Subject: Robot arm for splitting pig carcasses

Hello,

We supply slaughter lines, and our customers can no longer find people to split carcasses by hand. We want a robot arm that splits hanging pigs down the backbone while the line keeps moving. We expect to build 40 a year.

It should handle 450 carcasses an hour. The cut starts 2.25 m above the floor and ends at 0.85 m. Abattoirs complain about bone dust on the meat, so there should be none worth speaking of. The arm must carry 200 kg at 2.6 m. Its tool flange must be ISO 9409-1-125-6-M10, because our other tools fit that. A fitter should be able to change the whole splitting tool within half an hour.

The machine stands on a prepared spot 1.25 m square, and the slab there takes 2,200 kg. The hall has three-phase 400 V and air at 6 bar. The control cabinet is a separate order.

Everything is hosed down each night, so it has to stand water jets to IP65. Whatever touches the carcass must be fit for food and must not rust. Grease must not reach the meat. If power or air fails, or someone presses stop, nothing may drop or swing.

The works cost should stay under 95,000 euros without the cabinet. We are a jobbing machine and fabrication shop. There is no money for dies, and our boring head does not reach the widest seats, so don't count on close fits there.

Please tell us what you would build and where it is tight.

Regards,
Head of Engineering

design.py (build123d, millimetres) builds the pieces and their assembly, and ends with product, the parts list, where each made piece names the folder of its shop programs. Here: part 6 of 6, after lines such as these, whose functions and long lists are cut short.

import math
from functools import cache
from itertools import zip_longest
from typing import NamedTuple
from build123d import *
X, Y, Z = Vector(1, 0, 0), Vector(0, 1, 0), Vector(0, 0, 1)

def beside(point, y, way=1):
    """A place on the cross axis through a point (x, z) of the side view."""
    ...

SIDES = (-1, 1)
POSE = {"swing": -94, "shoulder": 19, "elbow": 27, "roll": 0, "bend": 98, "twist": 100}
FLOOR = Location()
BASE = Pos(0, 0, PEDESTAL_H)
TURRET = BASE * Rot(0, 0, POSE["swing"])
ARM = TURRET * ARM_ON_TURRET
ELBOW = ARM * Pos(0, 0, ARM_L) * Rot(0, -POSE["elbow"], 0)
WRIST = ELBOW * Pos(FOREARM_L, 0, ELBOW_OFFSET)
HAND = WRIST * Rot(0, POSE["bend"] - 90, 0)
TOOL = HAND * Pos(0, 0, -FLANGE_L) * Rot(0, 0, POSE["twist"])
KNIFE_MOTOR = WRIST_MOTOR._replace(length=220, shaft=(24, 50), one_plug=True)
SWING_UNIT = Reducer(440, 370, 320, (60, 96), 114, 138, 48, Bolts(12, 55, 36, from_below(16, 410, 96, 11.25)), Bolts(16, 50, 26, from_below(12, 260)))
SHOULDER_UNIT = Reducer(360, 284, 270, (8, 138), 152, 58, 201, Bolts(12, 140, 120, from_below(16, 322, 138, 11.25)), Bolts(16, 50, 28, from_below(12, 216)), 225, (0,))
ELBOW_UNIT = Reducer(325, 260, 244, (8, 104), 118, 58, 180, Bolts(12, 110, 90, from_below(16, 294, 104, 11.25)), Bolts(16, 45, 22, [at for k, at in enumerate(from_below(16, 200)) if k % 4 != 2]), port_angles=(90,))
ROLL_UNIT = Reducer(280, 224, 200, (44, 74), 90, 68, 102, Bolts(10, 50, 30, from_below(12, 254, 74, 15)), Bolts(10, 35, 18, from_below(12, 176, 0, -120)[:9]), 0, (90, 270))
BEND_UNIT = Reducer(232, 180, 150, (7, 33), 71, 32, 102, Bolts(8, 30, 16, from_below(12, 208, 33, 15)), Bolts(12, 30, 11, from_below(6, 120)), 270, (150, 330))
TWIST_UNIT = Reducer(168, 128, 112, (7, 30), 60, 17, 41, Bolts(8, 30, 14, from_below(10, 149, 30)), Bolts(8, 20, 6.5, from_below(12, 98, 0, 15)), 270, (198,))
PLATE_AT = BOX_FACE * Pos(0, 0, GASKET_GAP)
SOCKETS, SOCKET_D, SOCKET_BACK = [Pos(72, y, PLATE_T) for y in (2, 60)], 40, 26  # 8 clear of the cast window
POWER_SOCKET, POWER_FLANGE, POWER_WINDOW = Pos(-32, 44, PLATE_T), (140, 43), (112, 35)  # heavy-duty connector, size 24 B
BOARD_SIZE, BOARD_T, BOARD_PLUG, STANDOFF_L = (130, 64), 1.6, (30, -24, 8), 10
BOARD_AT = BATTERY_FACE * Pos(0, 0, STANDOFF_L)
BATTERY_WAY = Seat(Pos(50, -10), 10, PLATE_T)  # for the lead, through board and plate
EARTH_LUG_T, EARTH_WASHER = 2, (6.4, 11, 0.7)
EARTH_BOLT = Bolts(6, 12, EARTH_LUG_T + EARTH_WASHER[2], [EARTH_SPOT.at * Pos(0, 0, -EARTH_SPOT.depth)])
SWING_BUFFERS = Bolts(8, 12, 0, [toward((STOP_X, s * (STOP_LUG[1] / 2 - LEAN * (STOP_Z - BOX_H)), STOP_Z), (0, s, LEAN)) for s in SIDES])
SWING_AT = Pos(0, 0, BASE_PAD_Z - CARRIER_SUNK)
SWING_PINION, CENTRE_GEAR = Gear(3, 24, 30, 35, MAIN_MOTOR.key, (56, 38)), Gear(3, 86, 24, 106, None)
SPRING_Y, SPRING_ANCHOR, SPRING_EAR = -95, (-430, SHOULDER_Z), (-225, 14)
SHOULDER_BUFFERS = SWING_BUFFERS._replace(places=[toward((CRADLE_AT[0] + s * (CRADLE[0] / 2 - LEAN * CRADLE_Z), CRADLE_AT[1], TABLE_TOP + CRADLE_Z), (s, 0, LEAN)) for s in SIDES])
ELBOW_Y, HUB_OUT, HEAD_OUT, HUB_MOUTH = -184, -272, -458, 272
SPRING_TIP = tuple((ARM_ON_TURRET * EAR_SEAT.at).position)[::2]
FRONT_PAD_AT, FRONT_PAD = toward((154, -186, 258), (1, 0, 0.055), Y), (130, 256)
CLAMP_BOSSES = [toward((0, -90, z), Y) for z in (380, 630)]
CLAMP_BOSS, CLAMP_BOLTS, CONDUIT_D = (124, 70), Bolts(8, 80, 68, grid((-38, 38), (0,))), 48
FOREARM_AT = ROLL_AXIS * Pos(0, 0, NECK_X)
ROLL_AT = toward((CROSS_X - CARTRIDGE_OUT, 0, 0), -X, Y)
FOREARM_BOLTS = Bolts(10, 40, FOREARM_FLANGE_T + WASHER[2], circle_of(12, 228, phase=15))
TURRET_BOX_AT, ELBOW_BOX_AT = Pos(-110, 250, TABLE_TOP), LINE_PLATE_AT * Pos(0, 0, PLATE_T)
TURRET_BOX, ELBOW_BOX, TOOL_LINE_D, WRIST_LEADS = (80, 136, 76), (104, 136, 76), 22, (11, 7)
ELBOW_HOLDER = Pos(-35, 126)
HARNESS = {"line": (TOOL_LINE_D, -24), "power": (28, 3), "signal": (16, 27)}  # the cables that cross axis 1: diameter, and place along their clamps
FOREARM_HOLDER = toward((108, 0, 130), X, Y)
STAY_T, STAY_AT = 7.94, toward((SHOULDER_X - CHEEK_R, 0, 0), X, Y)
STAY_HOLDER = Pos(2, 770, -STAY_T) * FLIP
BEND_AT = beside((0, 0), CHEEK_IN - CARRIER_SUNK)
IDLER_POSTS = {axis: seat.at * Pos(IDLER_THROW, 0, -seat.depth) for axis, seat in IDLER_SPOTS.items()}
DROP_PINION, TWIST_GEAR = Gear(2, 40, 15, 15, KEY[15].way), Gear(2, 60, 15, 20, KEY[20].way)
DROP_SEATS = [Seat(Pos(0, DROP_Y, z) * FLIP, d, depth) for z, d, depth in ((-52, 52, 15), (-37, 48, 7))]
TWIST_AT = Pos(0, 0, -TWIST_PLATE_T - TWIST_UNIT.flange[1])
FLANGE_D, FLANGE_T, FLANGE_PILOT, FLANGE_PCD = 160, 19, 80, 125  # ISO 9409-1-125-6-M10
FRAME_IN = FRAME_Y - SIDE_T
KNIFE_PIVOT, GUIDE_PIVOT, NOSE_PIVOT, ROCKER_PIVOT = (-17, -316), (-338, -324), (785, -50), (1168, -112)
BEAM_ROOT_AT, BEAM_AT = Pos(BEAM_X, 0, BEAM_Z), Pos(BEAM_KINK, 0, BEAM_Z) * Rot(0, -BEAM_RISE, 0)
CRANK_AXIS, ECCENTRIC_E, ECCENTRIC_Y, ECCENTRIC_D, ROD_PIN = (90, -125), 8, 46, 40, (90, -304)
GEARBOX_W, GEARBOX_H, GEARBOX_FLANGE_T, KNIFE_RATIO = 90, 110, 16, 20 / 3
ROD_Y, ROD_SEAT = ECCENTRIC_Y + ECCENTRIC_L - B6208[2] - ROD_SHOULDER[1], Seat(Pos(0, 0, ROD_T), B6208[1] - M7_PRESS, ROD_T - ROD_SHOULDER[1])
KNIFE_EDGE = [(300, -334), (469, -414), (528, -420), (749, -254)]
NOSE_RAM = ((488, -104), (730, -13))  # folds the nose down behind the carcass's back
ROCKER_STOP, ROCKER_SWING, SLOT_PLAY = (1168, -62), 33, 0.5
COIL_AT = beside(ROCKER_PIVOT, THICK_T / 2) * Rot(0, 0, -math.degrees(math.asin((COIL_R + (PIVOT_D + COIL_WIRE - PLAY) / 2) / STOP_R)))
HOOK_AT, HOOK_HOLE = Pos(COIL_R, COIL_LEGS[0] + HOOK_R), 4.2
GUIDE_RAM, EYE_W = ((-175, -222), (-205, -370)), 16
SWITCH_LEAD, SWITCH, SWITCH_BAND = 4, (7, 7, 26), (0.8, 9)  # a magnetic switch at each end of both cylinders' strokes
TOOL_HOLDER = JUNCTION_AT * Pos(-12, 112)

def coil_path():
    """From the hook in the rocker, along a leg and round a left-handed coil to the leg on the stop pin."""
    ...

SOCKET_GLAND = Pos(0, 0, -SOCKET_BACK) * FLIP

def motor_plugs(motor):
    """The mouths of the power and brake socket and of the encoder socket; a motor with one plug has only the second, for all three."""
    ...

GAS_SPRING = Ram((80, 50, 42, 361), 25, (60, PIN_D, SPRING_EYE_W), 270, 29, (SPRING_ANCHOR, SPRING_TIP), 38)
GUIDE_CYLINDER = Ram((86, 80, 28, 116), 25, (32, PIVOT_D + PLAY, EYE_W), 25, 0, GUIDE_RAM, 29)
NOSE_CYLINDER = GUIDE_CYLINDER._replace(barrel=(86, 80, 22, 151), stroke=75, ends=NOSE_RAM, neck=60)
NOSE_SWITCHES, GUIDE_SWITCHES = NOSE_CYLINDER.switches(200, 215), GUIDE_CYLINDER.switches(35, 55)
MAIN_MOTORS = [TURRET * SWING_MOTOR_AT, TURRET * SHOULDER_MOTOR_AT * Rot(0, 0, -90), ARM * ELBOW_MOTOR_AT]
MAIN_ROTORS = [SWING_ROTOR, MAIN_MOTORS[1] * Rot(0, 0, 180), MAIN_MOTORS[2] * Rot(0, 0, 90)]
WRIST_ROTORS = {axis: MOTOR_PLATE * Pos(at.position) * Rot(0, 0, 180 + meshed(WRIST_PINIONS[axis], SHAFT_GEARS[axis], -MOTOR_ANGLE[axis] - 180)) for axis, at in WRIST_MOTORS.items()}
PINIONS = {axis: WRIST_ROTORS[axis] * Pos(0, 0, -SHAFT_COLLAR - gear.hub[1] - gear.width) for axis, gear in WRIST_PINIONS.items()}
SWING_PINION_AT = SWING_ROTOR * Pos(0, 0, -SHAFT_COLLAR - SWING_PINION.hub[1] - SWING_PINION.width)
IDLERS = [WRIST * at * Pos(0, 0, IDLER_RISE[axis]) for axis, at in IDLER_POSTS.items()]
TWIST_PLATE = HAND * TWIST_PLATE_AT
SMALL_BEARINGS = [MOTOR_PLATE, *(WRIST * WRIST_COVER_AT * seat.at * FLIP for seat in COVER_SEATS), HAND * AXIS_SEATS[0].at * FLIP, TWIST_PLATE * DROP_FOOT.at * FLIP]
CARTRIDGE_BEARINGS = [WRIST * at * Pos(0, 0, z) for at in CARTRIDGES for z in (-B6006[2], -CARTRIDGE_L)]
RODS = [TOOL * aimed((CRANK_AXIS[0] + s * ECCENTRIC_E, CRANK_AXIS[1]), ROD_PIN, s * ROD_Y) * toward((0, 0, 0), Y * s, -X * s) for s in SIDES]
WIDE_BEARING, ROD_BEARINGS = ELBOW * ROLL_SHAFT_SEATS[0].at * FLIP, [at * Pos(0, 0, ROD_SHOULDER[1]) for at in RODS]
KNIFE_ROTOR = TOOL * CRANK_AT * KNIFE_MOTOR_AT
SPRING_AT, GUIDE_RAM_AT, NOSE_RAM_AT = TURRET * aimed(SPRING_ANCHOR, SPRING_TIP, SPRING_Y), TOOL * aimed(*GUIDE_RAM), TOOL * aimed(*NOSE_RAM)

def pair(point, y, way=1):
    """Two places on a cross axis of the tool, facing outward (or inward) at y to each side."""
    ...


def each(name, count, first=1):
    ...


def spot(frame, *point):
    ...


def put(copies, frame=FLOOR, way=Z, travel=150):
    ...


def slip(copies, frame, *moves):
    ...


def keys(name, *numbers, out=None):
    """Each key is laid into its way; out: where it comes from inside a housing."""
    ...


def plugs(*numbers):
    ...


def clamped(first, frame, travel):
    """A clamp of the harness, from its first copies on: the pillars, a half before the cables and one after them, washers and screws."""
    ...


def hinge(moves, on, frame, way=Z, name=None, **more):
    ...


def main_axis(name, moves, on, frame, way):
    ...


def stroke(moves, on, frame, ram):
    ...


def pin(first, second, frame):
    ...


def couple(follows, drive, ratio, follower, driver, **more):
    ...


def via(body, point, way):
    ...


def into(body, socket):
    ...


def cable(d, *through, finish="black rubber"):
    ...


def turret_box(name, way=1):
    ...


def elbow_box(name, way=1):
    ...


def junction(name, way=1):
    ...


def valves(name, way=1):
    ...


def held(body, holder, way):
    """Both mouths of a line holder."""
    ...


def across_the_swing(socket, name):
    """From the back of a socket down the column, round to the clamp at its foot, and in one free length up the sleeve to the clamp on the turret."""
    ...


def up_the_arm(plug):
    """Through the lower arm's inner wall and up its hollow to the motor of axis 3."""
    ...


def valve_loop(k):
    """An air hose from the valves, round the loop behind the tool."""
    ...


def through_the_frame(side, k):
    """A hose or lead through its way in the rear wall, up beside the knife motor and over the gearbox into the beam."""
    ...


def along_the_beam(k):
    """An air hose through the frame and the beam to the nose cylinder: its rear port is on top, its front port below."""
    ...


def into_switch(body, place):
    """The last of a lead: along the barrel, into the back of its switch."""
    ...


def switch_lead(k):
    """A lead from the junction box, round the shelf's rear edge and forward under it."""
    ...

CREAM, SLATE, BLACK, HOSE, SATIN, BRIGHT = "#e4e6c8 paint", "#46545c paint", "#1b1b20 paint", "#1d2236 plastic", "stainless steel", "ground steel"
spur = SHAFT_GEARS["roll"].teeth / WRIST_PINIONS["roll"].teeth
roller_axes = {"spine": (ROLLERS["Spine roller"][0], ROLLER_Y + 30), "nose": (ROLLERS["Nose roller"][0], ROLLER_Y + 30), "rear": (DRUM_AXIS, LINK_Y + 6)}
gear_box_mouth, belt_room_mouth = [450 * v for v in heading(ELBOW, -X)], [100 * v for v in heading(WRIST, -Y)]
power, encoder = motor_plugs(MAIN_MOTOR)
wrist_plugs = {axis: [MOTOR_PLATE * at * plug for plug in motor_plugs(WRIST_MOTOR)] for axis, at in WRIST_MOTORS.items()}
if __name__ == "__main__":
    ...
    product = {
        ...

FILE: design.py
        "joints": [
            main_axis("swing", "turret", "base", TURRET * SWING_AT * Pos(0, 0, 60), Z),
            main_axis("shoulder", "lower arm", "turret", ARM, Y),
            main_axis("elbow", "forearm", "lower arm", ELBOW * Pos(0, ELBOW_Y + 60), -Y),
            main_axis("roll", "wrist", "forearm", WRIST * ROLL_AT * Pos(0, 0, 45), -Z),
            main_axis("bend", "hand", "wrist", WRIST * BEND_AT * Pos(0, 0, 35), Z),
            main_axis("twist", "tool", "hand", TOOL * Pos(0, 0, 45), Z),
            hinge("centre gear", "turret", TURRET * SWING_AT * Pos(0, 0, 37)),
            hinge("swing rotor", "turret", MAIN_ROTORS[0]),
            hinge("shoulder rotor", "turret", MAIN_ROTORS[1]),
            hinge("elbow rotor", "lower arm", MAIN_ROTORS[2]),
            *[hinge(f"{axis} rotor", "forearm", at, -Z) for axis, at in WRIST_ROTORS.items()],
            hinge("roll shaft", "forearm", WIDE_BEARING),
            hinge("bend shaft", "wrist", CARTRIDGE_BEARINGS[0], -Z),
            hinge("twist shaft", "wrist", CARTRIDGE_BEARINGS[1], -Z),
            hinge("cross tube", "wrist", CARTRIDGE_BEARINGS[2]),
            hinge("cross shaft", "wrist", SMALL_BEARINGS[1]),
            hinge("bend input", "wrist", WRIST * BEND_AT * Pos(0, 0, 37), -Z),
            *[hinge(f"{axis} idler", "wrist", at) for axis, at in zip(IDLER_POSTS, IDLERS)],
            hinge("axis shaft", "hand", SMALL_BEARINGS[3]),
            hinge("drop shaft", "hand", HAND * DROP_SEATS[0].at),
            hinge("twist input", "hand", TWIST_PLATE * TWIST_AT * Pos(0, 0, 37), -Z),
            hinge("spring barrel", "turret", SPRING_AT, Y),
            stroke("spring rod", "spring barrel", SPRING_AT, GAS_SPRING),
            hinge("crank", "tool", TOOL * beside(CRANK_AXIS, 0)),
            hinge("knife rotor", "tool", KNIFE_ROTOR),
            *[hinge(f"{side} rod", "crank", at) for side, at in zip(("near", "far"), RODS)],
            *[hinge(f"{side} knife", "tool", at) for side, at in zip(("near", "far"), pair(KNIFE_PIVOT, FRAME_IN / 2))],
            hinge("nose", "tool", TOOL * beside(NOSE_PIVOT, 0), range=[0, NOSE_CYLINDER.tilt(NOSE_PIVOT)]),
            hinge("nose cylinder", "tool", NOSE_RAM_AT, Y),
            stroke("nose piston", "nose cylinder", NOSE_RAM_AT, NOSE_CYLINDER),
            hinge("rocker", "nose", TOOL * beside(ROCKER_PIVOT, 0), range=[0, ROCKER_SWING], holds_by="load"),
            hinge("guide", "tool", TOOL * beside(GUIDE_PIVOT, 0), range=[0, GUIDE_CYLINDER.tilt(GUIDE_PIVOT)]),
            hinge("guide cylinder", "tool", GUIDE_RAM_AT, Y),
            stroke("guide piston", "guide cylinder", GUIDE_RAM_AT, GUIDE_CYLINDER),
            *[hinge(f"{side} {kind} roller", "guide" if kind == "rear" else "rocker", at) for kind, axis in roller_axes.items() for side, at in zip(("near", "far"), pair(*axis))],
        ],
        # The nose and the guide stop at the ends of their cylinders' strokes. The buffers of axes 1 and 2 stand just past the controller's limits,
        # which its safety board watches on two channels: the buffers only take what is left after braking.
        "stops": [{"joint": "rocker", "at": at, "between": ["Rocker-1", "Nose pin-1"]} for at in (0, ROCKER_SWING)],
        "springs": [{"copy": "Rocker spring-1", "from": ["rocker", spot(TOOL * COIL_AT * HOOK_AT)], "to": ["nose", spot(TOOL * COIL_AT, *coil_path() @ 1)]}],
        "loops": [
            pin("spring rod", "lower arm", TURRET * beside(SPRING_TIP, SPRING_Y)),
            *[pin(f"{side} rod", f"{side} knife", at) for side, at in zip(("near", "far"), pair(ROD_PIN, ROD_Y + 6))],
            pin("nose piston", "nose", TOOL * beside(NOSE_RAM[1], 0)),
            pin("guide piston", "guide", TOOL * beside(GUIDE_RAM[1], 0)),
        ],
        "couples": [
            couple("centre gear", "swing", -SWING_UNIT.ratio, "Swing reducer input-1", "Swing reducer carrier-1", unit=True),
            couple("swing rotor", "centre gear", -CENTRE_GEAR.teeth / SWING_PINION.teeth, "Swing pinion-1", "Centre gear-1"),
            couple("shoulder rotor", "shoulder", SHOULDER_UNIT.ratio, "Shoulder reducer input-1", "Shoulder reducer carrier-1", unit=True),
            couple("elbow rotor", "elbow", -ELBOW_UNIT.ratio, "Elbow reducer input-1", "Elbow reducer cover-1", unit=True),
            couple("roll shaft", "roll", ROLL_UNIT.ratio, "Roll reducer input-1", "Roll reducer carrier-1", unit=True),
            couple("roll rotor", "roll shaft", -spur, "Roll pinion-1", "Roll gear-1"),
            couple("bend input", "bend", BEND_UNIT.ratio, "Bend reducer input-1", "Bend reducer cover-1", unit=True),
            {"follows": "cross tube", "drive": "bend input", "between": ["Bend pulley-1", "Plain bend pulley-1"], "belt": "Belt-1"},
            couple("bend shaft", "cross tube", 1, "Big bevel gear-1", "Big bevel gear-2"),
            couple("bend rotor", "bend shaft", -spur, "Bend pinion-1", "Bend gear-1"),
            couple("twist input", "twist", -TWIST_UNIT.ratio, "Twist reducer input-1", "Twist reducer carrier-1", unit=True),
            couple("drop shaft", "twist input", -TWIST_GEAR.teeth / DROP_PINION.teeth, "Drop pinion-1", "Flange gear-1"),
            couple("axis shaft", "drop shaft", -1, "Small bevel gear-3", "Small bevel gear-4"),
            {"follows": "cross shaft", "drive": "axis shaft", "between": ["Twist pulley-1", "Plain twist pulley-1"], "belt": "Belt-2"},
            couple("twist shaft", "cross shaft", 1, "Small bevel gear-1", "Small bevel gear-2"),
            couple("twist rotor", "twist shaft", -spur, "Twist pinion-1", "Twist gear-1"),
            couple("knife rotor", "crank", KNIFE_RATIO, "Knife gearbox input-1", "Knife gearbox shaft-1", unit=True),
        ],
        "drives": [
            {"joint": "swing", "by": ["Main motor-1", "Main rotor-1"], "rated": 4000, "peak": 10000, "speed": 105, "brake": True},
            # At full reach the gas spring takes 4300 N m of weight and payload off axis 2.
            {"joint": "shoulder", "by": ["Main motor-2", "Main rotor-2"], "rated": 7000, "peak": 17000, "speed": 90, "brake": True},
            {"joint": "elbow", "by": ["Elbow motor-1", "Elbow rotor-1"], "rated": 4900, "peak": 12000, "speed": 100, "brake": True},
            {"joint": "roll", "by": ["Wrist motor-1", "Wrist rotor-1"], "rated": 1250, "peak": 3000, "speed": 120, "brake": True},
            {"joint": "bend", "by": ["Wrist motor-2", "Wrist rotor-2"], "rated": 1250, "peak": 3000, "speed": 120, "brake": True, "with": "roll"},
            {"joint": "twist", "by": ["Wrist motor-3", "Wrist rotor-3"], "rated": 700, "peak": 1600, "speed": 198, "brake": True, "with": "bend"},  # and with roll
            {"joint": "crank", "by": ["Knife motor-1", "Knife rotor-1"], "rated": 44, "peak": 88, "speed": 2700, "brake": True},
            # The cylinders' rated torque is that of their pull at 6 bar, their peak that at 8 bar. Folded down, the nose pushes with 166 N m at 6 bar.
            {"joint": "nose", "by": ["Nose cylinder-1", "Nose piston-1"], "rated": 147, "peak": 196, "speed": 120},
            {"joint": "guide", "by": ["Guide cylinder-1", "Guide piston-1"], "rated": 368, "peak": 490, "speed": 40},
        ],
        # The drawn tool and this much more at the knives make up the flange's rated 200 kg.
        "tools": [{"on": "Near knife-1", "at": spot(TOOL, *(KNIFE_EDGE[2][0], 0, KNIFE_EDGE[2][1])), "payload_kg": 36}],
        # The controller stands in its own cabinet and feeds the three sockets of the base. Its stop circuit has two channels,
        # takes the torque off all seven amplifiers and drops the 24 V of the brakes and valves; the gate of the cell's fence is wired into it.
        # Without their 24 V both working valves spring to their closed centre, so that nose and guide stay where they are, and the dump valve
        # vents their supply. For a change of blades both are first let down to the ends of their strokes, where they rest without air.
        # Each rail has its breaker or fuse in the cabinet. Each motor lead has an earth core, and the base an earth lead and screw of its own.
        # Rails: 3 x 400 V from the amplifiers; 24 V, 10 A for the seven brakes (6.3 A); 24 V, 1 A for the valves and switches; 5 V, 1.5 A for the encoders;
        #        4.5 V, 0.3 mA from the battery board, which keeps the encoders' count of turns; air at 6 to 8 bar.
        #        The cells are changed with the cabinet on; with it off, the board's capacitor holds the count for 9 minutes or more.
        # Power socket, power cable 28: amplifiers 1 to 3 (up to 21 A, 50 A peak; 4 x 4 mm2 each) on its 40 A contacts, amplifiers 4 to 6 (9 A, 28 A peak;
        #        4 x 1.5 mm2 each) on its 16 A contacts, six brake outputs (0.9 A; 2 x 0.75 mm2 each) on its 10 A contacts, and the earth cores on its frame.
        #        Motor leads 14 and 11 take power and brake from the glands of the branch boxes to a plug on each motor.
        # Socket 1, signal cable 16: encoder inputs 1 to 6 with 5 V, and the battery's lead 4, which is potted into its back; encoder leads 7 from the branch boxes to each motor.
        #        Each motor's thermal protector is wired to its encoder, which reports it with its data.
        # Socket 2, tool line 22: amplifier 7 (knife motor, 6 A, 17 A peak) with its brake and encoder, five valve outputs, the dump valve's monitor, and the air;
        #        four inputs for the cylinders' switches (leads 4 to the junction box) and one for the pressure switch. The knives start only with air, nose down
        #        and guide closed, and the arm draws the tool away only with the nose open.
        #        The line is clamped over the sleeve, under the elbow's box, on the forearm and on the tool, and hangs free with its slack between the first two
        #        and between the last two. With it fitted, the safety board keeps axis 4 within 30 degrees of its zero and axis 6 between -10 and 135 degrees;
        #        the full ranges are those of the bare arm.
        # Power cable, signal cable and tool line are torsion-rated robot cables with PUR jackets, for 180 degrees a metre each way and 5 million cycles.
        #        They twist only between the clamp at the column's foot and the one over the sleeve, are clamped untwisted with axis 1 at its zero,
        #        and have 5 mm of slack there.
        # The conduit 48 takes the leads of axes 4 to 6 from the turret's branch box to the elbow's.
        "cables": [
            cable(HARNESS["power"][0], *across_the_swing(POWER_SOCKET, "power"), via("turret", (-30, 112, 636), (-0.35, 1, 0.1)), turret_box("power", -1)),
            cable(HARNESS["signal"][0], *across_the_swing(SOCKETS[0], "signal"), via("turret", (-30, 95, 575), (-0.3, 1, 0.25)), via("turret", (-80, 164, 590), (-1, 0.6, 0)), turret_box("signal", -1)),

            cable(
                TOOL_LINE_D, *across_the_swing(SOCKETS[1], "line"), *held("turret", STAY_AT * STAY_HOLDER, -1), via("turret", (190, -10, 960), (1, 0.15, 0.1)), via("turret", (560, 116, 1010), (1, 0.37, 0.4)),
                via("lower arm", (320, 200, 900), (-0.3, 0, 1)), *held("forearm", ELBOW_BOX_AT * ELBOW_HOLDER, -1), elbow_box("line in", -1),
            ),
            cable(
                4, via("base", (PLATE_AT * BOARD_AT * Pos(BOARD_PLUG)).position, -X), *[via("base", (PLATE_AT * BOARD_AT * BATTERY_WAY.at * Pos(0, 0, z)).position, X) for z in (BOARD_PLUG[2], -STANDOFF_L - SOCKET_BACK)],
                via("base", (PLATE_AT * SOCKETS[0] * SOCKET_GLAND * Pos(2.2 - SOCKET_D / 2, 0)).position, -X),
            ),
            cable(5, via("base", (-436, -52, 113), X), via("base", (-330, -46, 150), (1, 0, 0.7)), via("base", (EARTH_BOLT.places[0] * Pos(20.5, 0, 3.5 + EARTH_WASHER[2])).position, X), finish="#9ab520 plastic"),
            cable(14, turret_box(("swing", 0)), via("turret", (-335, 150, 560), (0, -1, 0.5)), into("turret", MAIN_MOTORS[0] * power)),
            cable(7, turret_box(("swing", 1)), via("turret", (-300, 170, 610), (0, -1, 0.7)), into("turret", MAIN_MOTORS[0] * encoder)),
            cable(14, turret_box(("shoulder", 0)), via("turret", (-70, 398, 570), (0.3, -0.1, 1)), into("turret", MAIN_MOTORS[1] * power)),
            cable(7, turret_box(("shoulder", 1)), via("turret", (-70, 412, 570), (0.6, 0, 1)), into("turret", MAIN_MOTORS[1] * encoder)),
            cable(14, turret_box(("elbow", 0)), via("turret", (-80, 215, 700), (0.2, -0.5, 1)), via("turret", (-20, 80, 815), (1, -0.8, 0.6)), *up_the_arm(0)),
            cable(7, turret_box(("elbow", 1)), via("turret", (-100, 205, 680), (0.3, -0.5, 1)), via("turret", (-20, 95, 795), (1, -0.8, 0.7)), *up_the_arm(1)),
            cable(
                CONDUIT_D, turret_box("conduit"), via("turret", (-215, 200, 790), (-0.35, -0.8, 0.5)), via("turret", (-160, -15, 850), (1, -0.6, 0.1)), via("lower arm", (-180, -56, 185), (1, 0, 0.45)),
                *[via("lower arm", (at * Pos(0, side * 20, CLAMP_BOLTS.grip / 2)).position, Z) for at in CLAMP_BOSSES for side in (1, -1)],
                via("lower arm", (150, -55, 845), (1, 0.05, 0.45)), via("lower arm", (330, 70, 1050), (-0.1, 0.7, 1)), elbow_box("conduit", -1),
            ),
            cable(11, elbow_box(("roll", 0)), via("forearm", (20, 215, 160), -X), into("forearm", wrist_plugs["roll"][0])),
            cable(7, elbow_box(("roll", 1)), via("forearm", (-50, 205, 125), -X), into("forearm", wrist_plugs["roll"][1])),
            cable(11, elbow_box(("bend", 0)), via("forearm", (60, 155, 380), (-0.4, -0.1, 1)), via("forearm", (-5, -5, 455), (-0.4, -1, 0)), into("forearm", wrist_plugs["bend"][0])),
            cable(7, elbow_box(("bend", 1)), via("forearm", (-130, 160, 350), (-0.4, -0.1, 1)), via("forearm", (-125, -20, 415), (0.2, -1, 0)), into("forearm", wrist_plugs["bend"][1])),
            cable(11, elbow_box(("twist", 0)), via("forearm", (0, 190, 370), (-0.5, -0.1, 1)), via("forearm", (-34, 125, 445), (-0.2, -1, 0)), into("forearm", wrist_plugs["twist"][0])),
            cable(7, elbow_box(("twist", 1)), via("forearm", (-80, 185, 335), (-0.4, -0.1, 1)), via("forearm", (-102, 115, 405), (-0.1, -1, 0)), into("forearm", wrist_plugs["twist"][1])),
            cable(
                TOOL_LINE_D, elbow_box("line out"), *held("forearm", FOREARM_AT * FOREARM_HOLDER, 1), via("forearm", (690, 110, 20), (0.4, -0.3, -1)),
                via("tool", (-230, 420, -540), (-1, -0.6, 0)), via("tool", (-290, 230, -220), (0.1, -0.3, 1)), *held("tool", TOOL_HOLDER, -1), junction("line", -1),
            ),
            cable(10, junction("motor"), via("tool", (-228, 72, -25), (1, 0, 0.4)), via("tool", (-185, 38, -10), (0.3, -1, 0)), into("tool", KNIFE_ROTOR * motor_plugs(KNIFE_MOTOR)[0])),
            cable(8, junction("air"), valves("air", -1), finish=HOSE),
            cable(6, junction("lead"), valves("lead", -1)),
            *[cable(8, *valve_loop(k), *along_the_beam(k), finish=HOSE) for k in (0, 1)],
            cable(8, *valve_loop(2), via("guide cylinder", (GUIDE_CYLINDER.barrel[0] / 2, 0, GUIDE_CYLINDER.barrel[2] + 10), -X), finish=HOSE),
            cable(8, *valve_loop(3), via("tool", (-305, -10, -315), (1.5, 0.5, -1)), via("guide cylinder", (GUIDE_CYLINDER.barrel[0] / 2, 0, GUIDE_CYLINDER.barrel[3] - 10), -X), finish=HOSE),
            *[
                cable(SWITCH_LEAD, *switch_lead(k), *through_the_frame(-1, k), via("tool", (430, -18 - 10 * k, -70), (1, 0, -0.1)), *into_switch("nose cylinder", at))
                for k, at in enumerate(NOSE_SWITCHES)
            ],
            *[cable(SWITCH_LEAD, *switch_lead(2 + k), *into_switch("guide cylinder", at)) for k, at in enumerate(GUIDE_SWITCHES)],
        ],
        "order": [
            put(["Floor plate-1"]),
            {"group": "post", "steps": [put(["Column-1"]), put(["Clamp bar-1"], way=-Z, travel=250)]},
            put(["@post"]),
            put(each("Gusset", 16), travel=1000),
            put(["Top plate-1"]),
            put(["Plate collar-1"]),
            {"group": "foot", "steps": [put(["Base-1"]), put(["Cable sleeve-1"], travel=200), *[put([f"Earth {part}-1"], way=-Z, travel=250) for part in ("washer", "lug", "screw")]]},
            {"group": "stop", "steps": [put(["Stop block-1"]), put(["Stop block dowel-1"])]},
            {"group": "swing unit", "steps": [
                put(["Swing reducer case-1", "Swing reducer carrier-1", "Swing reducer input-1"]),
                put(["Swing O-ring-1"]),
                put(["Centre gear-1"]),
                put(each("Centre gear screw", 8)),
                put(["Turret-1"]),
                put(each("Swing case screw", 16), way=-Z),
                put(["@stop"], way=-Z),
                put(each("Stop block screw", 2), way=-Z, travel=200),
                put(["@foot"], way=-Z, travel=300),
                put(each("Swing carrier screw", 12), way=-Z, travel=300),
                put(["Sleeve seal-1"], travel=500),
            ]},
            put(["@swing unit"]),
            slip([*each("Base washer", 2), *each("Base washer", 2, 5)], FLOOR, Z * 20, -X * 400),
            slip([*each("Base washer", 2, 3), *each("Base washer", 2, 7)], FLOOR, Z * 20, X * 400),
            slip([*each("Base bolt", 2), *each("Base bolt", 2, 5)], FLOOR, Z * 110, -X * 400),
            slip([*each("Base bolt", 2, 3), *each("Base bolt", 2, 7)], FLOOR, Z * 110, X * 400),
            slip([*each("Base nut", 2), *each("Base nut", 2, 5)], FLOOR, -Z * 40, -X * 400),
            slip([*each("Base nut", 2, 3), *each("Base nut", 2, 7)], FLOOR, -Z * 40, X * 400),
            {"group": "connector panel", "steps": [
                put(["Connector plate-1"]),
                put([*each("Socket", 2), "Power socket-1"], way=-X),
                put(each("Socket screw", 12), way=-X),
                put([*each("Standoff", 4), "Battery grommet-1"], way=-X),
                put(["Battery board-1"], way=-X),
                put(each("Board screw", 4), way=-X),
                put(["Battery gasket-1"], way=-X),
                put(["Battery hood-1"], way=-X),
                put(each("Battery hood screw", 4), way=-X),
            ]},
            put(["Plate gasket-1"], way=-X),
            put(["@connector panel"], way=-X),
            put(each("Connector plate screw", 8), way=-X),
            put(["Buffer-1"], BASE * SWING_BUFFERS.places[0]),
            put(["Buffer-2"], BASE * SWING_BUFFERS.places[1]),
            put(["Buffer-3"], TURRET * SHOULDER_BUFFERS.places[0]),
            put(["Buffer-4"], TURRET * SHOULDER_BUFFERS.places[1]),
            put(each("Grease plug", 2)),
            put(each("Grease plug", 2, 3), TURRET, Y),
            put(each("Eye bolt", 2), TURRET, X),
            put(["Harness box-1"]),
            put(each("Harness box screw", 2)),
            {"group": "shoulder unit", "steps": [put(["Shoulder reducer case-1", "Shoulder reducer carrier-1", "Shoulder reducer input-1"]), put(["Shoulder O-ring-1"], TURRET, Y), *plugs(11)]},
            put(["@shoulder unit"], TURRET, -Y),
            put(each("Shoulder case screw", 16), TURRET, -Y, 200),
            put(["Main motor-2", "Main rotor-2"], TURRET, Y, 350),
            put(each("Main motor screw", 4, 5), TURRET, Y, 300),
            put(["Lower arm-1"], TURRET, -Y, 350),
            put(each("Shoulder carrier screw", 12), TURRET, -Y, 300),
            put(each("Grease plug", 4, 7), ARM, -Y, 300),
            put(["Head gasket-2"], ARM, -Y),
            put(["Head cover-2"], ARM, -Y),
            put(each("Head cover screw", 12, 13), ARM, -Y),
            put(["Gas spring barrel-1", "Gas spring rod-1"], TURRET),  # goes on empty and is charged on its pins
            put(["Spring pin-1"], ARM, -Y),
            put(each("Spring pin screw", 3), ARM, -Y),
            put(["Spring pin-2"], ARM, Y),
            put(each("Spring pin screw", 3, 4), ARM, Y),
            put(["Line stay-1"], TURRET, -X),
            put([*each("Line stay screw", 2), "Line holder-3"], TURRET, -X),
            put(each("Line holder screw", 2, 5), TURRET, -X),
            # The harness is laid now. Its lower clamp is reached through the hatch, and its upper one before motor 1 stands in the way.
            *clamped(1, FLOOR, 400),
            *clamped(3, TURRET, 150),
            put(["Head gasket-3"], way=-X),
            put(["Hatch cover-1"], way=-X),
            put(each("Hatch screw with thread lock", 12), way=-X),
            {"group": "swing motor", "steps": [put(["Main motor-1", "Main rotor-1"]), put(["Swing pinion-1"], way=-Z), put(["Swing set screw-1"], SWING_PINION_AT, -Y)]},
            put(["@swing motor"]),
            put(each("Main motor screw", 4), travel=300),
            put(["Round gasket-1"], ARM, X),
            put(["Round cover-1"], ARM, X),
            put(each("Round cover screw", 3), ARM, X),
            put(["Long gasket-1"], ARM * FRONT_PAD_AT),
            put(["Long cover-1", "Arm bracket-1"], ARM * FRONT_PAD_AT),
            put([*each("Long cover screw", 4), *each("Arm bracket screw", 4)], ARM * FRONT_PAD_AT),
            put([*each("Conduit clamp", 2), "Power grommet-1", "Encoder grommet-1"], ARM, Y),
            put(each("Conduit clamp screw", 4), ARM, Y),
            {"group": "roll unit", "steps": [
                put(["Roll shaft-1"]),
                *keys("Roll key", 2),
                put(["Roll reducer case-1", "Roll reducer carrier-1", "Roll reducer input-1", "Roll reducer cover-1"], ELBOW, X),
                put(["Roll O-ring-1"], ELBOW, -X, 700),
                *plugs(14, 15),
            ]},
            {"group": "inner shaft", "steps": [put(["Twist shaft-1"]), *keys("Key", 3, 4), put(["Small bevel gear-1"], WRIST, X), put(["Thrust washer-2"], WRIST, -X, 900)]},
            {"group": "bend tube", "steps": [put(["Bend shaft-1"]), put(["Bend journal-1"], WRIST, -X), put(["Bend journal-2"], WRIST, X)]},
            {"group": "long shafts", "steps": [
                put(["Bearing cartridge-1"]),
                put(["Cartridge bearing outer ring-1", "Cartridge bearing inner ring-1"], WRIST, X),
                put(["Bearing spacer-1"], WRIST, X),
                put(["Cartridge bearing outer ring-2", "Cartridge bearing inner ring-2"], WRIST, X),
                put(["@bend tube"], WRIST, -X),
                put(["Needle bearing-1"], WRIST, -X),
                put(["Needle bearing-2"], WRIST, X),
                put(["Bevel spacer-1"], WRIST, X),
                *keys("Bend key", 2),
                put(["Big bevel gear-1"], WRIST, X),
                put(["@inner shaft"], WRIST, X, 900),
            ]},
            {"group": "inner cross shaft", "steps": [put(["Cross shaft-1"]), *keys("Key", 5, 6), put(["Small bevel gear-2"], WRIST, Y), put(["Thrust washer-3"], WRIST, -Y)]},
            {"group": "cross shafts", "steps": [
                put(["Bearing cartridge-2"]),
                put(["Cartridge bearing outer ring-3", "Cartridge bearing inner ring-3"], WRIST, Y),
                put(["Bearing spacer-2"], WRIST, Y),
                put(["Cartridge bearing outer ring-4", "Cartridge bearing inner ring-4"], WRIST, Y),
                put(["Cross tube-1"], WRIST, Y),
                put(["Needle bearing-3"], WRIST, Y),
                put(["Bevel spacer-2"], WRIST, Y),
                *keys("Bend key", 3),
                put(["Big bevel gear-2"], WRIST, Y),
                put(["@inner cross shaft"], WRIST, Y),
            ]},
            {"group": "wrist unit", "steps": [
                put(["Wrist housing-1"]),
                put(each("Dowel", 2, 3), WRIST, -Y),
                *plugs(16, 17),
                put(["@long shafts"], WRIST, -X),
                put(each("Cartridge screw", 4), WRIST, -X),
                put(["@cross shafts"], WRIST, -Y),
                put(each("Cartridge screw", 4, 5), WRIST, -Y),
            ]},
            {"group": "roll motor", "steps": [put(["Wrist motor-1", "Wrist rotor-1"]), put(["Roll pinion-1"], ELBOW, X), put(["Wrist set screw-1"], PINIONS["roll"], -Y)]},
            {"group": "bend motor", "steps": [put(["Wrist motor-2", "Wrist rotor-2"]), put(["Bend pinion-1"], ELBOW, X), put(["Wrist set screw-2"], PINIONS["bend"], -Y)]},
            {"group": "twist motor", "steps": [put(["Wrist motor-3", "Wrist rotor-3"]), put(["Twist pinion-1"], ELBOW, X), put(["Wrist set screw-3"], PINIONS["twist"], -Y)]},
            {"group": "elbow unit", "steps": [put(["Elbow reducer case-1", "Elbow reducer carrier-1", "Elbow reducer input-1", "Elbow reducer cover-1"]), put(["Elbow O-ring-1"], ELBOW, Y), *plugs(6)]},
            {"group": "upper arm", "steps": [
                put(["Elbow housing-1"]),
                put(["Grease plug-5"], ELBOW, Y, 250),
                *plugs(12, 13),
                put(each("Dowel", 2), ELBOW, -X, 450),
                put(["Forearm-1"], ELBOW, X),
                *[slip([name], at, Z * 45, X * 400) for name, at in zip(each("Hard washer", 12), FOREARM_BOLTS.at(ELBOW * FOREARM_AT).places)],
                *[slip([name], at, Z * 45, X * 400) for name, at in zip(each("Forearm screw", 12), FOREARM_BOLTS.at(ELBOW * FOREARM_AT).places)],
                put(["@roll unit"], ELBOW, X, 700),
                put(each("Roll case screw", 12), ELBOW, X),
                put(["Roll shaft seal-1"], ELBOW, -X, 450),  # over a sleeve that covers the keyway
                put(["Wide bearing outer ring-1", "Wide bearing inner ring-1"], ELBOW, -X, 450),
                put(["Roll spacer-1"], ELBOW, -X, 450),
                *keys("Roll key", 1, out=gear_box_mouth),
                put(["Roll gear-1"], ELBOW, -X, 450),
                put(["@wrist unit"], WRIST, X, 800),
                put(each("Roll carrier screw", 9), WRIST, X),
                put(["Wide needle bearing-1"], ELBOW, -X, 450),
                put(["Gear washer-1"], ELBOW, -X, 450),
                *keys("Bend key", 1, out=gear_box_mouth),
                put(["Bend gear-1"], ELBOW, -X, 450),
                put(["Thrust washer-1"], ELBOW, -X, 450),
                *keys("Key", 1, 2, out=gear_box_mouth),
                put(["Twist gear-1"], ELBOW, -X, 450),
                put(["End shim-1"], ELBOW, -X, 450),
                put(["End shim-2"], ELBOW, -X, 450),
                put(["Shaft bearing outer ring-1", "Shaft bearing inner ring-1"], ELBOW, -X, 450),
                slip(["Motor plate-1"], ELBOW, -X * 10, Z * 300),
                put(each("Motor plate screw", 6), ELBOW, -X, 400),
                put(["@roll motor"], ELBOW, -X),
                put(["@bend motor"], ELBOW, -X),
                put(["@twist motor"], ELBOW, -X),
                put(each("Wrist motor screw", 12), ELBOW, -X, 340),
                put(["Line plate-1"], ELBOW, Y),
                put(["Elbow box-1", "Line holder-1", "Line holder-4"], ELBOW, Y),
                put([*each("Elbow box screw", 2), *each("Line holder screw", 2), *each("Line holder screw", 2, 7)], ELBOW, Y),
                put(["@elbow unit"], ELBOW, -Y),
                put(each("Elbow case screw", 16), ELBOW, -Y),
            ]},
            put(["@upper arm"], ELBOW, Y),
            put(each("Elbow carrier screw", 12), ELBOW, -Y, 350),
            put(["Elbow motor-1", "Elbow rotor-1"], ELBOW, -Y, 350),
            put(each("Main motor screw", 4, 9), ELBOW, -Y, 300),
            put(["Head gasket-1"], ELBOW, -Y),
            put(["Head cover-1"], ELBOW, -Y),
            put(each("Head cover screw", 12), ELBOW, -Y),
            {"group": "axis shaft unit", "steps": [put(["Axis shaft-1"]), put(["Shaft bearing outer ring-4", "Shaft bearing inner ring-4"], HAND, Y), put(["Bevel shim-1"], HAND, Y), *keys("Key", 9, 10), put(["Small bevel gear-3"], HAND, Y)]},
            {"group": "drop shaft unit", "steps": [
                put(["Drop shaft-1"]),
                put(["Drop bearing outer ring-1", "Drop bearing inner ring-1"], HAND),
                *keys("Key", 13, 14, 15, 16),
                put(["Small bevel gear-4"], HAND),
                put(["Drop pinion-1"], HAND, -Z),
                put(["Drop spacer-1"], HAND, -Z),
                put(["Shaft bearing outer ring-5", "Shaft bearing inner ring-5"], HAND, -Z),
            ]},
            {"group": "twist unit", "steps": [put(["Twist reducer case-1", "Twist reducer carrier-1", "Twist reducer input-1"]), put(["Twist O-ring-1"], HAND), *keys("Input key", 1, 2), put(["Flange gear-1"], HAND), put(["Gear circlip-1"], HAND), *plugs(24)]},
            {"group": "bend unit", "steps": [put(["Bend reducer case-1", "Bend reducer carrier-1", "Bend reducer input-1", "Bend reducer cover-1"]), put(["Bend O-ring-1"], HAND, Y), *keys("Bend key", 5), *plugs(18, 19)]},
            {"group": "hand unit", "steps": [
                put(["Hand housing-1"]),
                put(["Axis shaft seal-1"], HAND, Y),
                put(["@axis shaft unit"], HAND, Y, 330),
                put(["@drop shaft unit"], HAND, -Z, 200),
                put(each("Dowel", 2, 5), HAND, -Z),
                put(["Twist plate-1"], HAND, -Z),
                *plugs(20, 21, 22, 23),
                put(each("Hard washer", 6, 13), HAND, -Z),
                put(each("Twist plate screw", 6), HAND, -Z),
                put(["@twist unit"], HAND, -Z),
                put(each("Twist case screw", 10), HAND, -Z),
                put(["Boss O-ring-2"], HAND, -Z),
                put(["Tool flange-1"], HAND, -Z),
                put(each("Twist carrier screw", 12), HAND, -Z),
                put(["Case gasket-1"], HAND, Y),
                put(["Case cover-1"], HAND, Y),
                put(each("Case cover screw", 8), HAND, Y),
                put(["Boss O-ring-1"], HAND, -Y),
                put(["@bend unit"], HAND, -Y),
                put(each("Bend case screw", 12), HAND, -Y),
            ]},
            put(["@hand unit"], WRIST, Y, 300),
            put(each("Bend carrier screw", 6), WRIST, -Y),
            put(["Pulley spacer-1"], WRIST, -Y),
            # Each belt is laid round its two pulleys, and all three slide on together.
            *keys("Bend key", 4, out=belt_room_mouth),
            {"group": "bend belt", "steps": [put(["Belt-1"]), put(["Bend pulley-1", "Plain bend pulley-1"], WRIST, Y)]},
            put(["@bend belt"], WRIST, -Y),
            {"group": "bend tensioner", "steps": [put(["Bend idler post-1"]), put(["Idler bearing outer ring-1", "Idler bearing inner ring-1"], WRIST, -Y)]},
            put(["@bend tensioner"], WRIST, -Y),
            put(each("Pulley washer", 2), WRIST, -Y),
            *keys("Key", 7, 8, 11, 12, out=belt_room_mouth),
            {"group": "twist belt", "steps": [put(["Belt-2"]), put(["Twist pulley-1", "Plain twist pulley-1"], WRIST, Y)]},
            put(["@twist belt"], WRIST, -Y),
            {"group": "twist tensioner", "steps": [put(["Twist idler post-1"]), put(["Idler bearing outer ring-2", "Idler bearing inner ring-2"], WRIST, -Y)]},
            put(["@twist tensioner"], WRIST, -Y),
            put(["Bend idler screw-1", "Twist idler screw-1", *each("End shim", 2, 3)], WRIST, -Y),
            put([*each("Shaft bearing outer ring", 2, 2), *each("Shaft bearing inner ring", 2, 2)], WRIST, -Y),
            put(["Wrist cover-1"], WRIST, -Y),
            put(each("Wrist cover screw", 8), WRIST, -Y),
            put(["Idler plug-1"], WRIST, -Y),
            {"group": "tool mount", "steps": [put(["Adapter-1"]), put(["Flange dowel-1"], TOOL), put(["Mount plate-1"], TOOL, -Z)]},
            put(["@tool mount"], TOOL, -Z),
            put(each("Tool screw", 6), TOOL, -Z),
            {"group": "frame", "steps": [
                put(["Rear wall-1"]),
                put(each("Lug", 2), TOOL, -X),
                put(["Wing web-1"], TOOL, -X),
                put(["Frame top-1"], TOOL),
                put(["Near side-1"], TOOL, -Y),
                put(["Far side-1"], TOOL, Y),
                put(["Front wall-1"], TOOL, X),
                put(["Bush-11"], TOOL, -Y),
                put(["Bush-12"], TOOL, Y),
                put(each("Frame grommet", 2), TOOL, -X, 250),
                put(each("Frame dowel", 2), TOOL),
            ]},
            {"group": "valve shelf", "steps": [
                put(["Shelf-1"]),
                put(["Valve block-1", "Junction box-1", "Line holder-2"], TOOL),
                put([*each("Valve block screw", 2), *each("Junction box screw", 2), *each("Line holder screw", 2, 3)], TOOL),
            ]},
            {"group": "near rod unit", "steps": [put(["Connecting rod-1"]), put(["Rod bearing outer ring-1", "Rod bearing inner ring-1"], TOOL, -Y), put(["Rod circlip-1", "Bush-13"], TOOL, -Y), put(["Bush-5"], TOOL, Y)]},
            {"group": "far rod unit", "steps": [put(["Connecting rod-2"]), put(["Rod bearing outer ring-2", "Rod bearing inner ring-2"], TOOL, Y), put(["Rod circlip-2", "Bush-14"], TOOL, Y), put(["Bush-6"], TOOL, -Y)]},
            {"group": "near lever", "steps": [put(["Knife lever-1"]), put(["Lever hub-1"], TOOL, -Y), put(["Bush-1"], TOOL, Y), put(["Bush-3", "Rod pin-1"], TOOL, -Y)]},
            {"group": "far lever", "steps": [put(["Knife lever-2"]), put(["Lever hub-2"], TOOL, Y), put(["Bush-2"], TOOL, -Y), put(["Bush-4", "Rod pin-2"], TOOL, Y)]},
            {"group": "knife drive", "steps": [
                put(["Knife gearbox-1", "Knife gearbox input-1", "Knife gearbox shaft-1"]),
                put(["Eccentric-1"], TOOL, -Y),
                put(["Eccentric-2"], TOOL, Y),
                put(["@near rod unit"], TOOL, -Y),
                put(["@near lever"], TOOL, Y),
                put(["@far lever"], TOOL, Y),
                put(["@far rod unit"], TOOL, Y),
                put(["Small cap-1", "Eccentric washer-1"], TOOL, -Y),
                put(["Small cap screw-1", "Eccentric screw-1"], TOOL, -Y),
                put(["Small cap-2", "Eccentric washer-2"], TOOL, Y),
                put(["Small cap screw-2", "Eccentric screw-2"], TOOL, Y),
            ]},
            {"group": "nose ram", "steps": [put(["Nose cylinder-1", "Nose piston-1"]), put(["Cylinder switch-1"], NOSE_RAM_AT, -Z), put(["Cylinder switch-2"], NOSE_RAM_AT, Z, 200)]},
            {"group": "guide ram", "steps": [put(["Guide cylinder-1", "Guide piston-1"]), put(["Cylinder switch-3"], GUIDE_RAM_AT, -Z), put(["Cylinder switch-4"], GUIDE_RAM_AT)]},
            {"group": "nose box", "steps": [
                put(["Nose side-1"]),
                put(["Nose top-1", "Nose floor-1"], TOOL, Y),
                put(each("Nose crank", 2), TOOL, -X),
                put(["Nose side-2"], TOOL, Y),
                put(["@nose ram"], TOOL, -X),
                put(["Lug pin-3"], TOOL, Y),
                slip(["Pin circlip-9"], TOOL, -Y * 20, Z * 150),
                slip(["Pin circlip-10"], TOOL, Y * 20, Z * 150),
            ]},
            {"group": "roller rocker", "steps": [
                put(["Rocker-1"]),
                put(["Rocker hub-1"], TOOL, Y),
                put([*each("Roller axle", 2), "Rocker spring-1"], TOOL, Y),
                put(["Bush-7", "Spine roller-1", "Nose roller-1"], TOOL, -Y),
                put(["Bush-8", "Spine roller-2", "Nose roller-2"], TOOL, Y),
            ]},
            {"group": "back beam", "steps": [
                put(["Beam flange-1"]),
                put(["Beam root-1"], TOOL, X),
                put(["Beam-1"], TOOL, X),
                put(each("Eye spacer", 2), TOOL * BEAM_AT, X, 400),
                put(["Short bush-2"], TOOL, Y),
                put(["Short bush-1"], TOOL, -Y),
                put(["@nose box"], TOOL * BEAM_AT, X, 450),
                put(["@roller rocker"], TOOL, -Z),
                put([*each("Nose axle", 2), "Nose pin-1", "Beam pin-1"], TOOL, Y),
                put(["Pin circlip-1", "Pin circlip-3"], TOOL, -Y),
                put(["Pin circlip-2", "Pin circlip-4"], TOOL, Y),
            ]},
            {"group": "shoe stem", "steps": [
                put(["Stem flange-1"]),
                put(["Stem-1"], TOOL, X),
                put(["Stem cap-1"], TOOL, X),
                put(each("Stem boss", 2), TOOL, Y),
                put(["Shoe-1"], TOOL, -Y),
                put(each("Shoe screw", 2), TOOL, -Y),
                put(["Shoe-2"], TOOL, Y),
                put(each("Shoe screw", 2, 3), TOOL, Y),
            ]},
            {"group": "guide arm", "steps": [
                put(["Guide side-1"]),
                put(["Guide top-1", "Guide floor-1"], TOOL, Y),
                put(["Guide side-2"], TOOL, Y),
                put(["Guide flange-1"], TOOL, X),
                put(each("Short lug", 2), TOOL),
                put(["Guide bar-1"], TOOL, Y, 300),
                put(["Link-1"], TOOL, -Y),
                put(["Link-2"], TOOL, Y),
                put(["Bush-9"], TOOL, -Y),
                put(["Bush-10"], TOOL, Y),
                put(["Rear roller-1"], TOOL, -Y),
                put(["Rear roller-2"], TOOL, Y),
                slip(["Small cap-9"], TOOL, Y * 30, -Z * 150),
                slip(["Small cap screw-9"], TOOL, Y * 40, -Z * 150),
                slip(["Small cap-10"], TOOL, -Y * 30, -Z * 150),
                slip(["Small cap screw-10"], TOOL, -Y * 40, -Z * 150),
                put(["@shoe stem"], TOOL, X),
                put(each("Stem screw", 6), TOOL, X, 60),
            ]},
            {"group": "chopper", "steps": [
                put(["@frame"]),
                put(["@knife drive"], TOOL, -Z, 350),
                put(each("Gearbox dowel", 2), TOOL, X),
                put(each("Gearbox screw", 4), TOOL, X),
                put(["Knife motor-1", "Knife rotor-1"], TOOL, -X, 250),
                put(each("Knife motor screw", 4), TOOL, -X, 260),
                put(["@valve shelf"], TOOL, -X),
                put(each("Shelf screw", 4), TOOL, -X, 200),
                # Shim, ring and spring are threaded on a pilot bar, which the axle pushes out. The near cap's screw then draws the axle's head against the spring.
                put(["Hub shim-1", "Support ring-1"], TOOL, -Z),
                put(["Disc spring-1"], TOOL, -Z),
                put(["Knife axle-1"], TOOL, Y, 300),
                put(["Large cap-1"], TOOL, -Y),
                put(["Large cap screw-1"], TOOL, -Y),
                put(["@back beam"], TOOL, X),
                put(each("Beam screw", 8), TOOL, X),
                put(["Near knife-1"], TOOL, -Z, 200),
                put(["Far knife-1"], TOOL, -Z, 200),
                # The screws draw the tangs onto their seats, which lines up the pins' holes; they are tightened home once the pins are in.
                put(each("Knife washer", 4), TOOL, -Y),
                put(each("Knife screw", 4), TOOL, -Y),
                put(each("Knife washer", 4, 5), TOOL, Y),
                put(each("Knife screw", 4, 5), TOOL, Y),
                put(each("Knife pin", 2), TOOL, -Y),
                put(each("Knife pin", 2, 3), TOOL, Y),
                put(["@guide ram"], GUIDE_RAM_AT, Z, 300),
                put(["Lug pin-1"], TOOL, -Y, 300),
                put(["Pin circlip-5"], TOOL, -Y, 300),
                put(["Pin circlip-6"], TOOL, Y, 300),
                put(["@guide arm"], TOOL, -Z, 200),
                put(["Guide axle-1"], TOOL, Y, 400),
                slip(["Lug pin-2"], TOOL, -Y * 50, -X * 102, Z * 120, -X * 300),
                slip(["Pin circlip-7"], TOOL, -Y * 30, -X * 102, Z * 120, -X * 300),
                slip(["Pin circlip-8"], TOOL, Y * 30, -X * 102, Z * 120, -X * 300),
                put(["Large cap-3", "Large cap-5", "Large cap-7", "Small cap-3", "Small cap-5", "Small cap-7"], TOOL, -Y),
                put(["Large cap-2", "Large cap-4", "Large cap-6", "Large cap-8", "Small cap-4", "Small cap-6", "Small cap-8"], TOOL, Y),
                put(["Large cap screw-3", "Large cap screw-5", "Large cap screw-7", "Small cap screw-3", "Small cap screw-5", "Small cap screw-7"], TOOL, -Y),
                put(["Large cap screw-2", "Large cap screw-4", "Large cap screw-6", "Large cap screw-8", "Small cap screw-4", "Small cap screw-6", "Small cap screw-8"], TOOL, Y),
            ]},
            put(["@chopper"], TOOL, -Z),
            *[slip(each("Frame screw", 6)[k::2], TOOL, -Z * 100, Y * 2.5 * s, -Z * 550) for k, s in enumerate(SIDES)],
        ],
        # One carcass: the tool enters between the hind legs, nose and guide close on the spine, the knives chop down its 1750 mm
        # while the arm follows the conveyor, and the tool is opened, drawn clear and tipped to drain.
        "show": [
            {"move": {"swing": 15, "twist": -15, "shoulder": -1.5, "elbow": -1.5, "guide": 7}, "seconds": 0.6},
            {"move": {"shoulder": -4, "elbow": -5, "bend": -1, "nose": 68, "rocker": 26, "guide": 0}, "seconds": 0.9},
            {"move": {"shoulder": -9.5, "elbow": -32, "bend": -22.5, "crank": 1080}, "seconds": 0.6, "steady": True},
            {"move": {"shoulder": -6.5, "elbow": -48.5, "bend": -42, "crank": 2160}, "seconds": 0.6, "steady": True},
            {"move": {"shoulder": 4, "elbow": -58.5, "bend": -62.5, "crank": 3240}, "seconds": 0.6, "steady": True},
            {"move": {"shoulder": 21, "elbow": -60.5, "bend": -81.5, "crank": 4320}, "seconds": 0.6, "steady": True},
            {"move": {"swing": -20, "twist": 20, "shoulder": 29.5, "elbow": -43, "bend": -72.5, "roll": 20, "nose": 0, "rocker": 0}, "seconds": 1},
            {"move": {axis: 0 for axis in POSE}, "seconds": 1.8},
        ],
        "spec": {"grams": 1770000, "mates": [["Tool flange-1", f"PCD {FLANGE_PCD}"]]},
        "stands": False,
        "mounted": ["Floor plate-1"],
    }
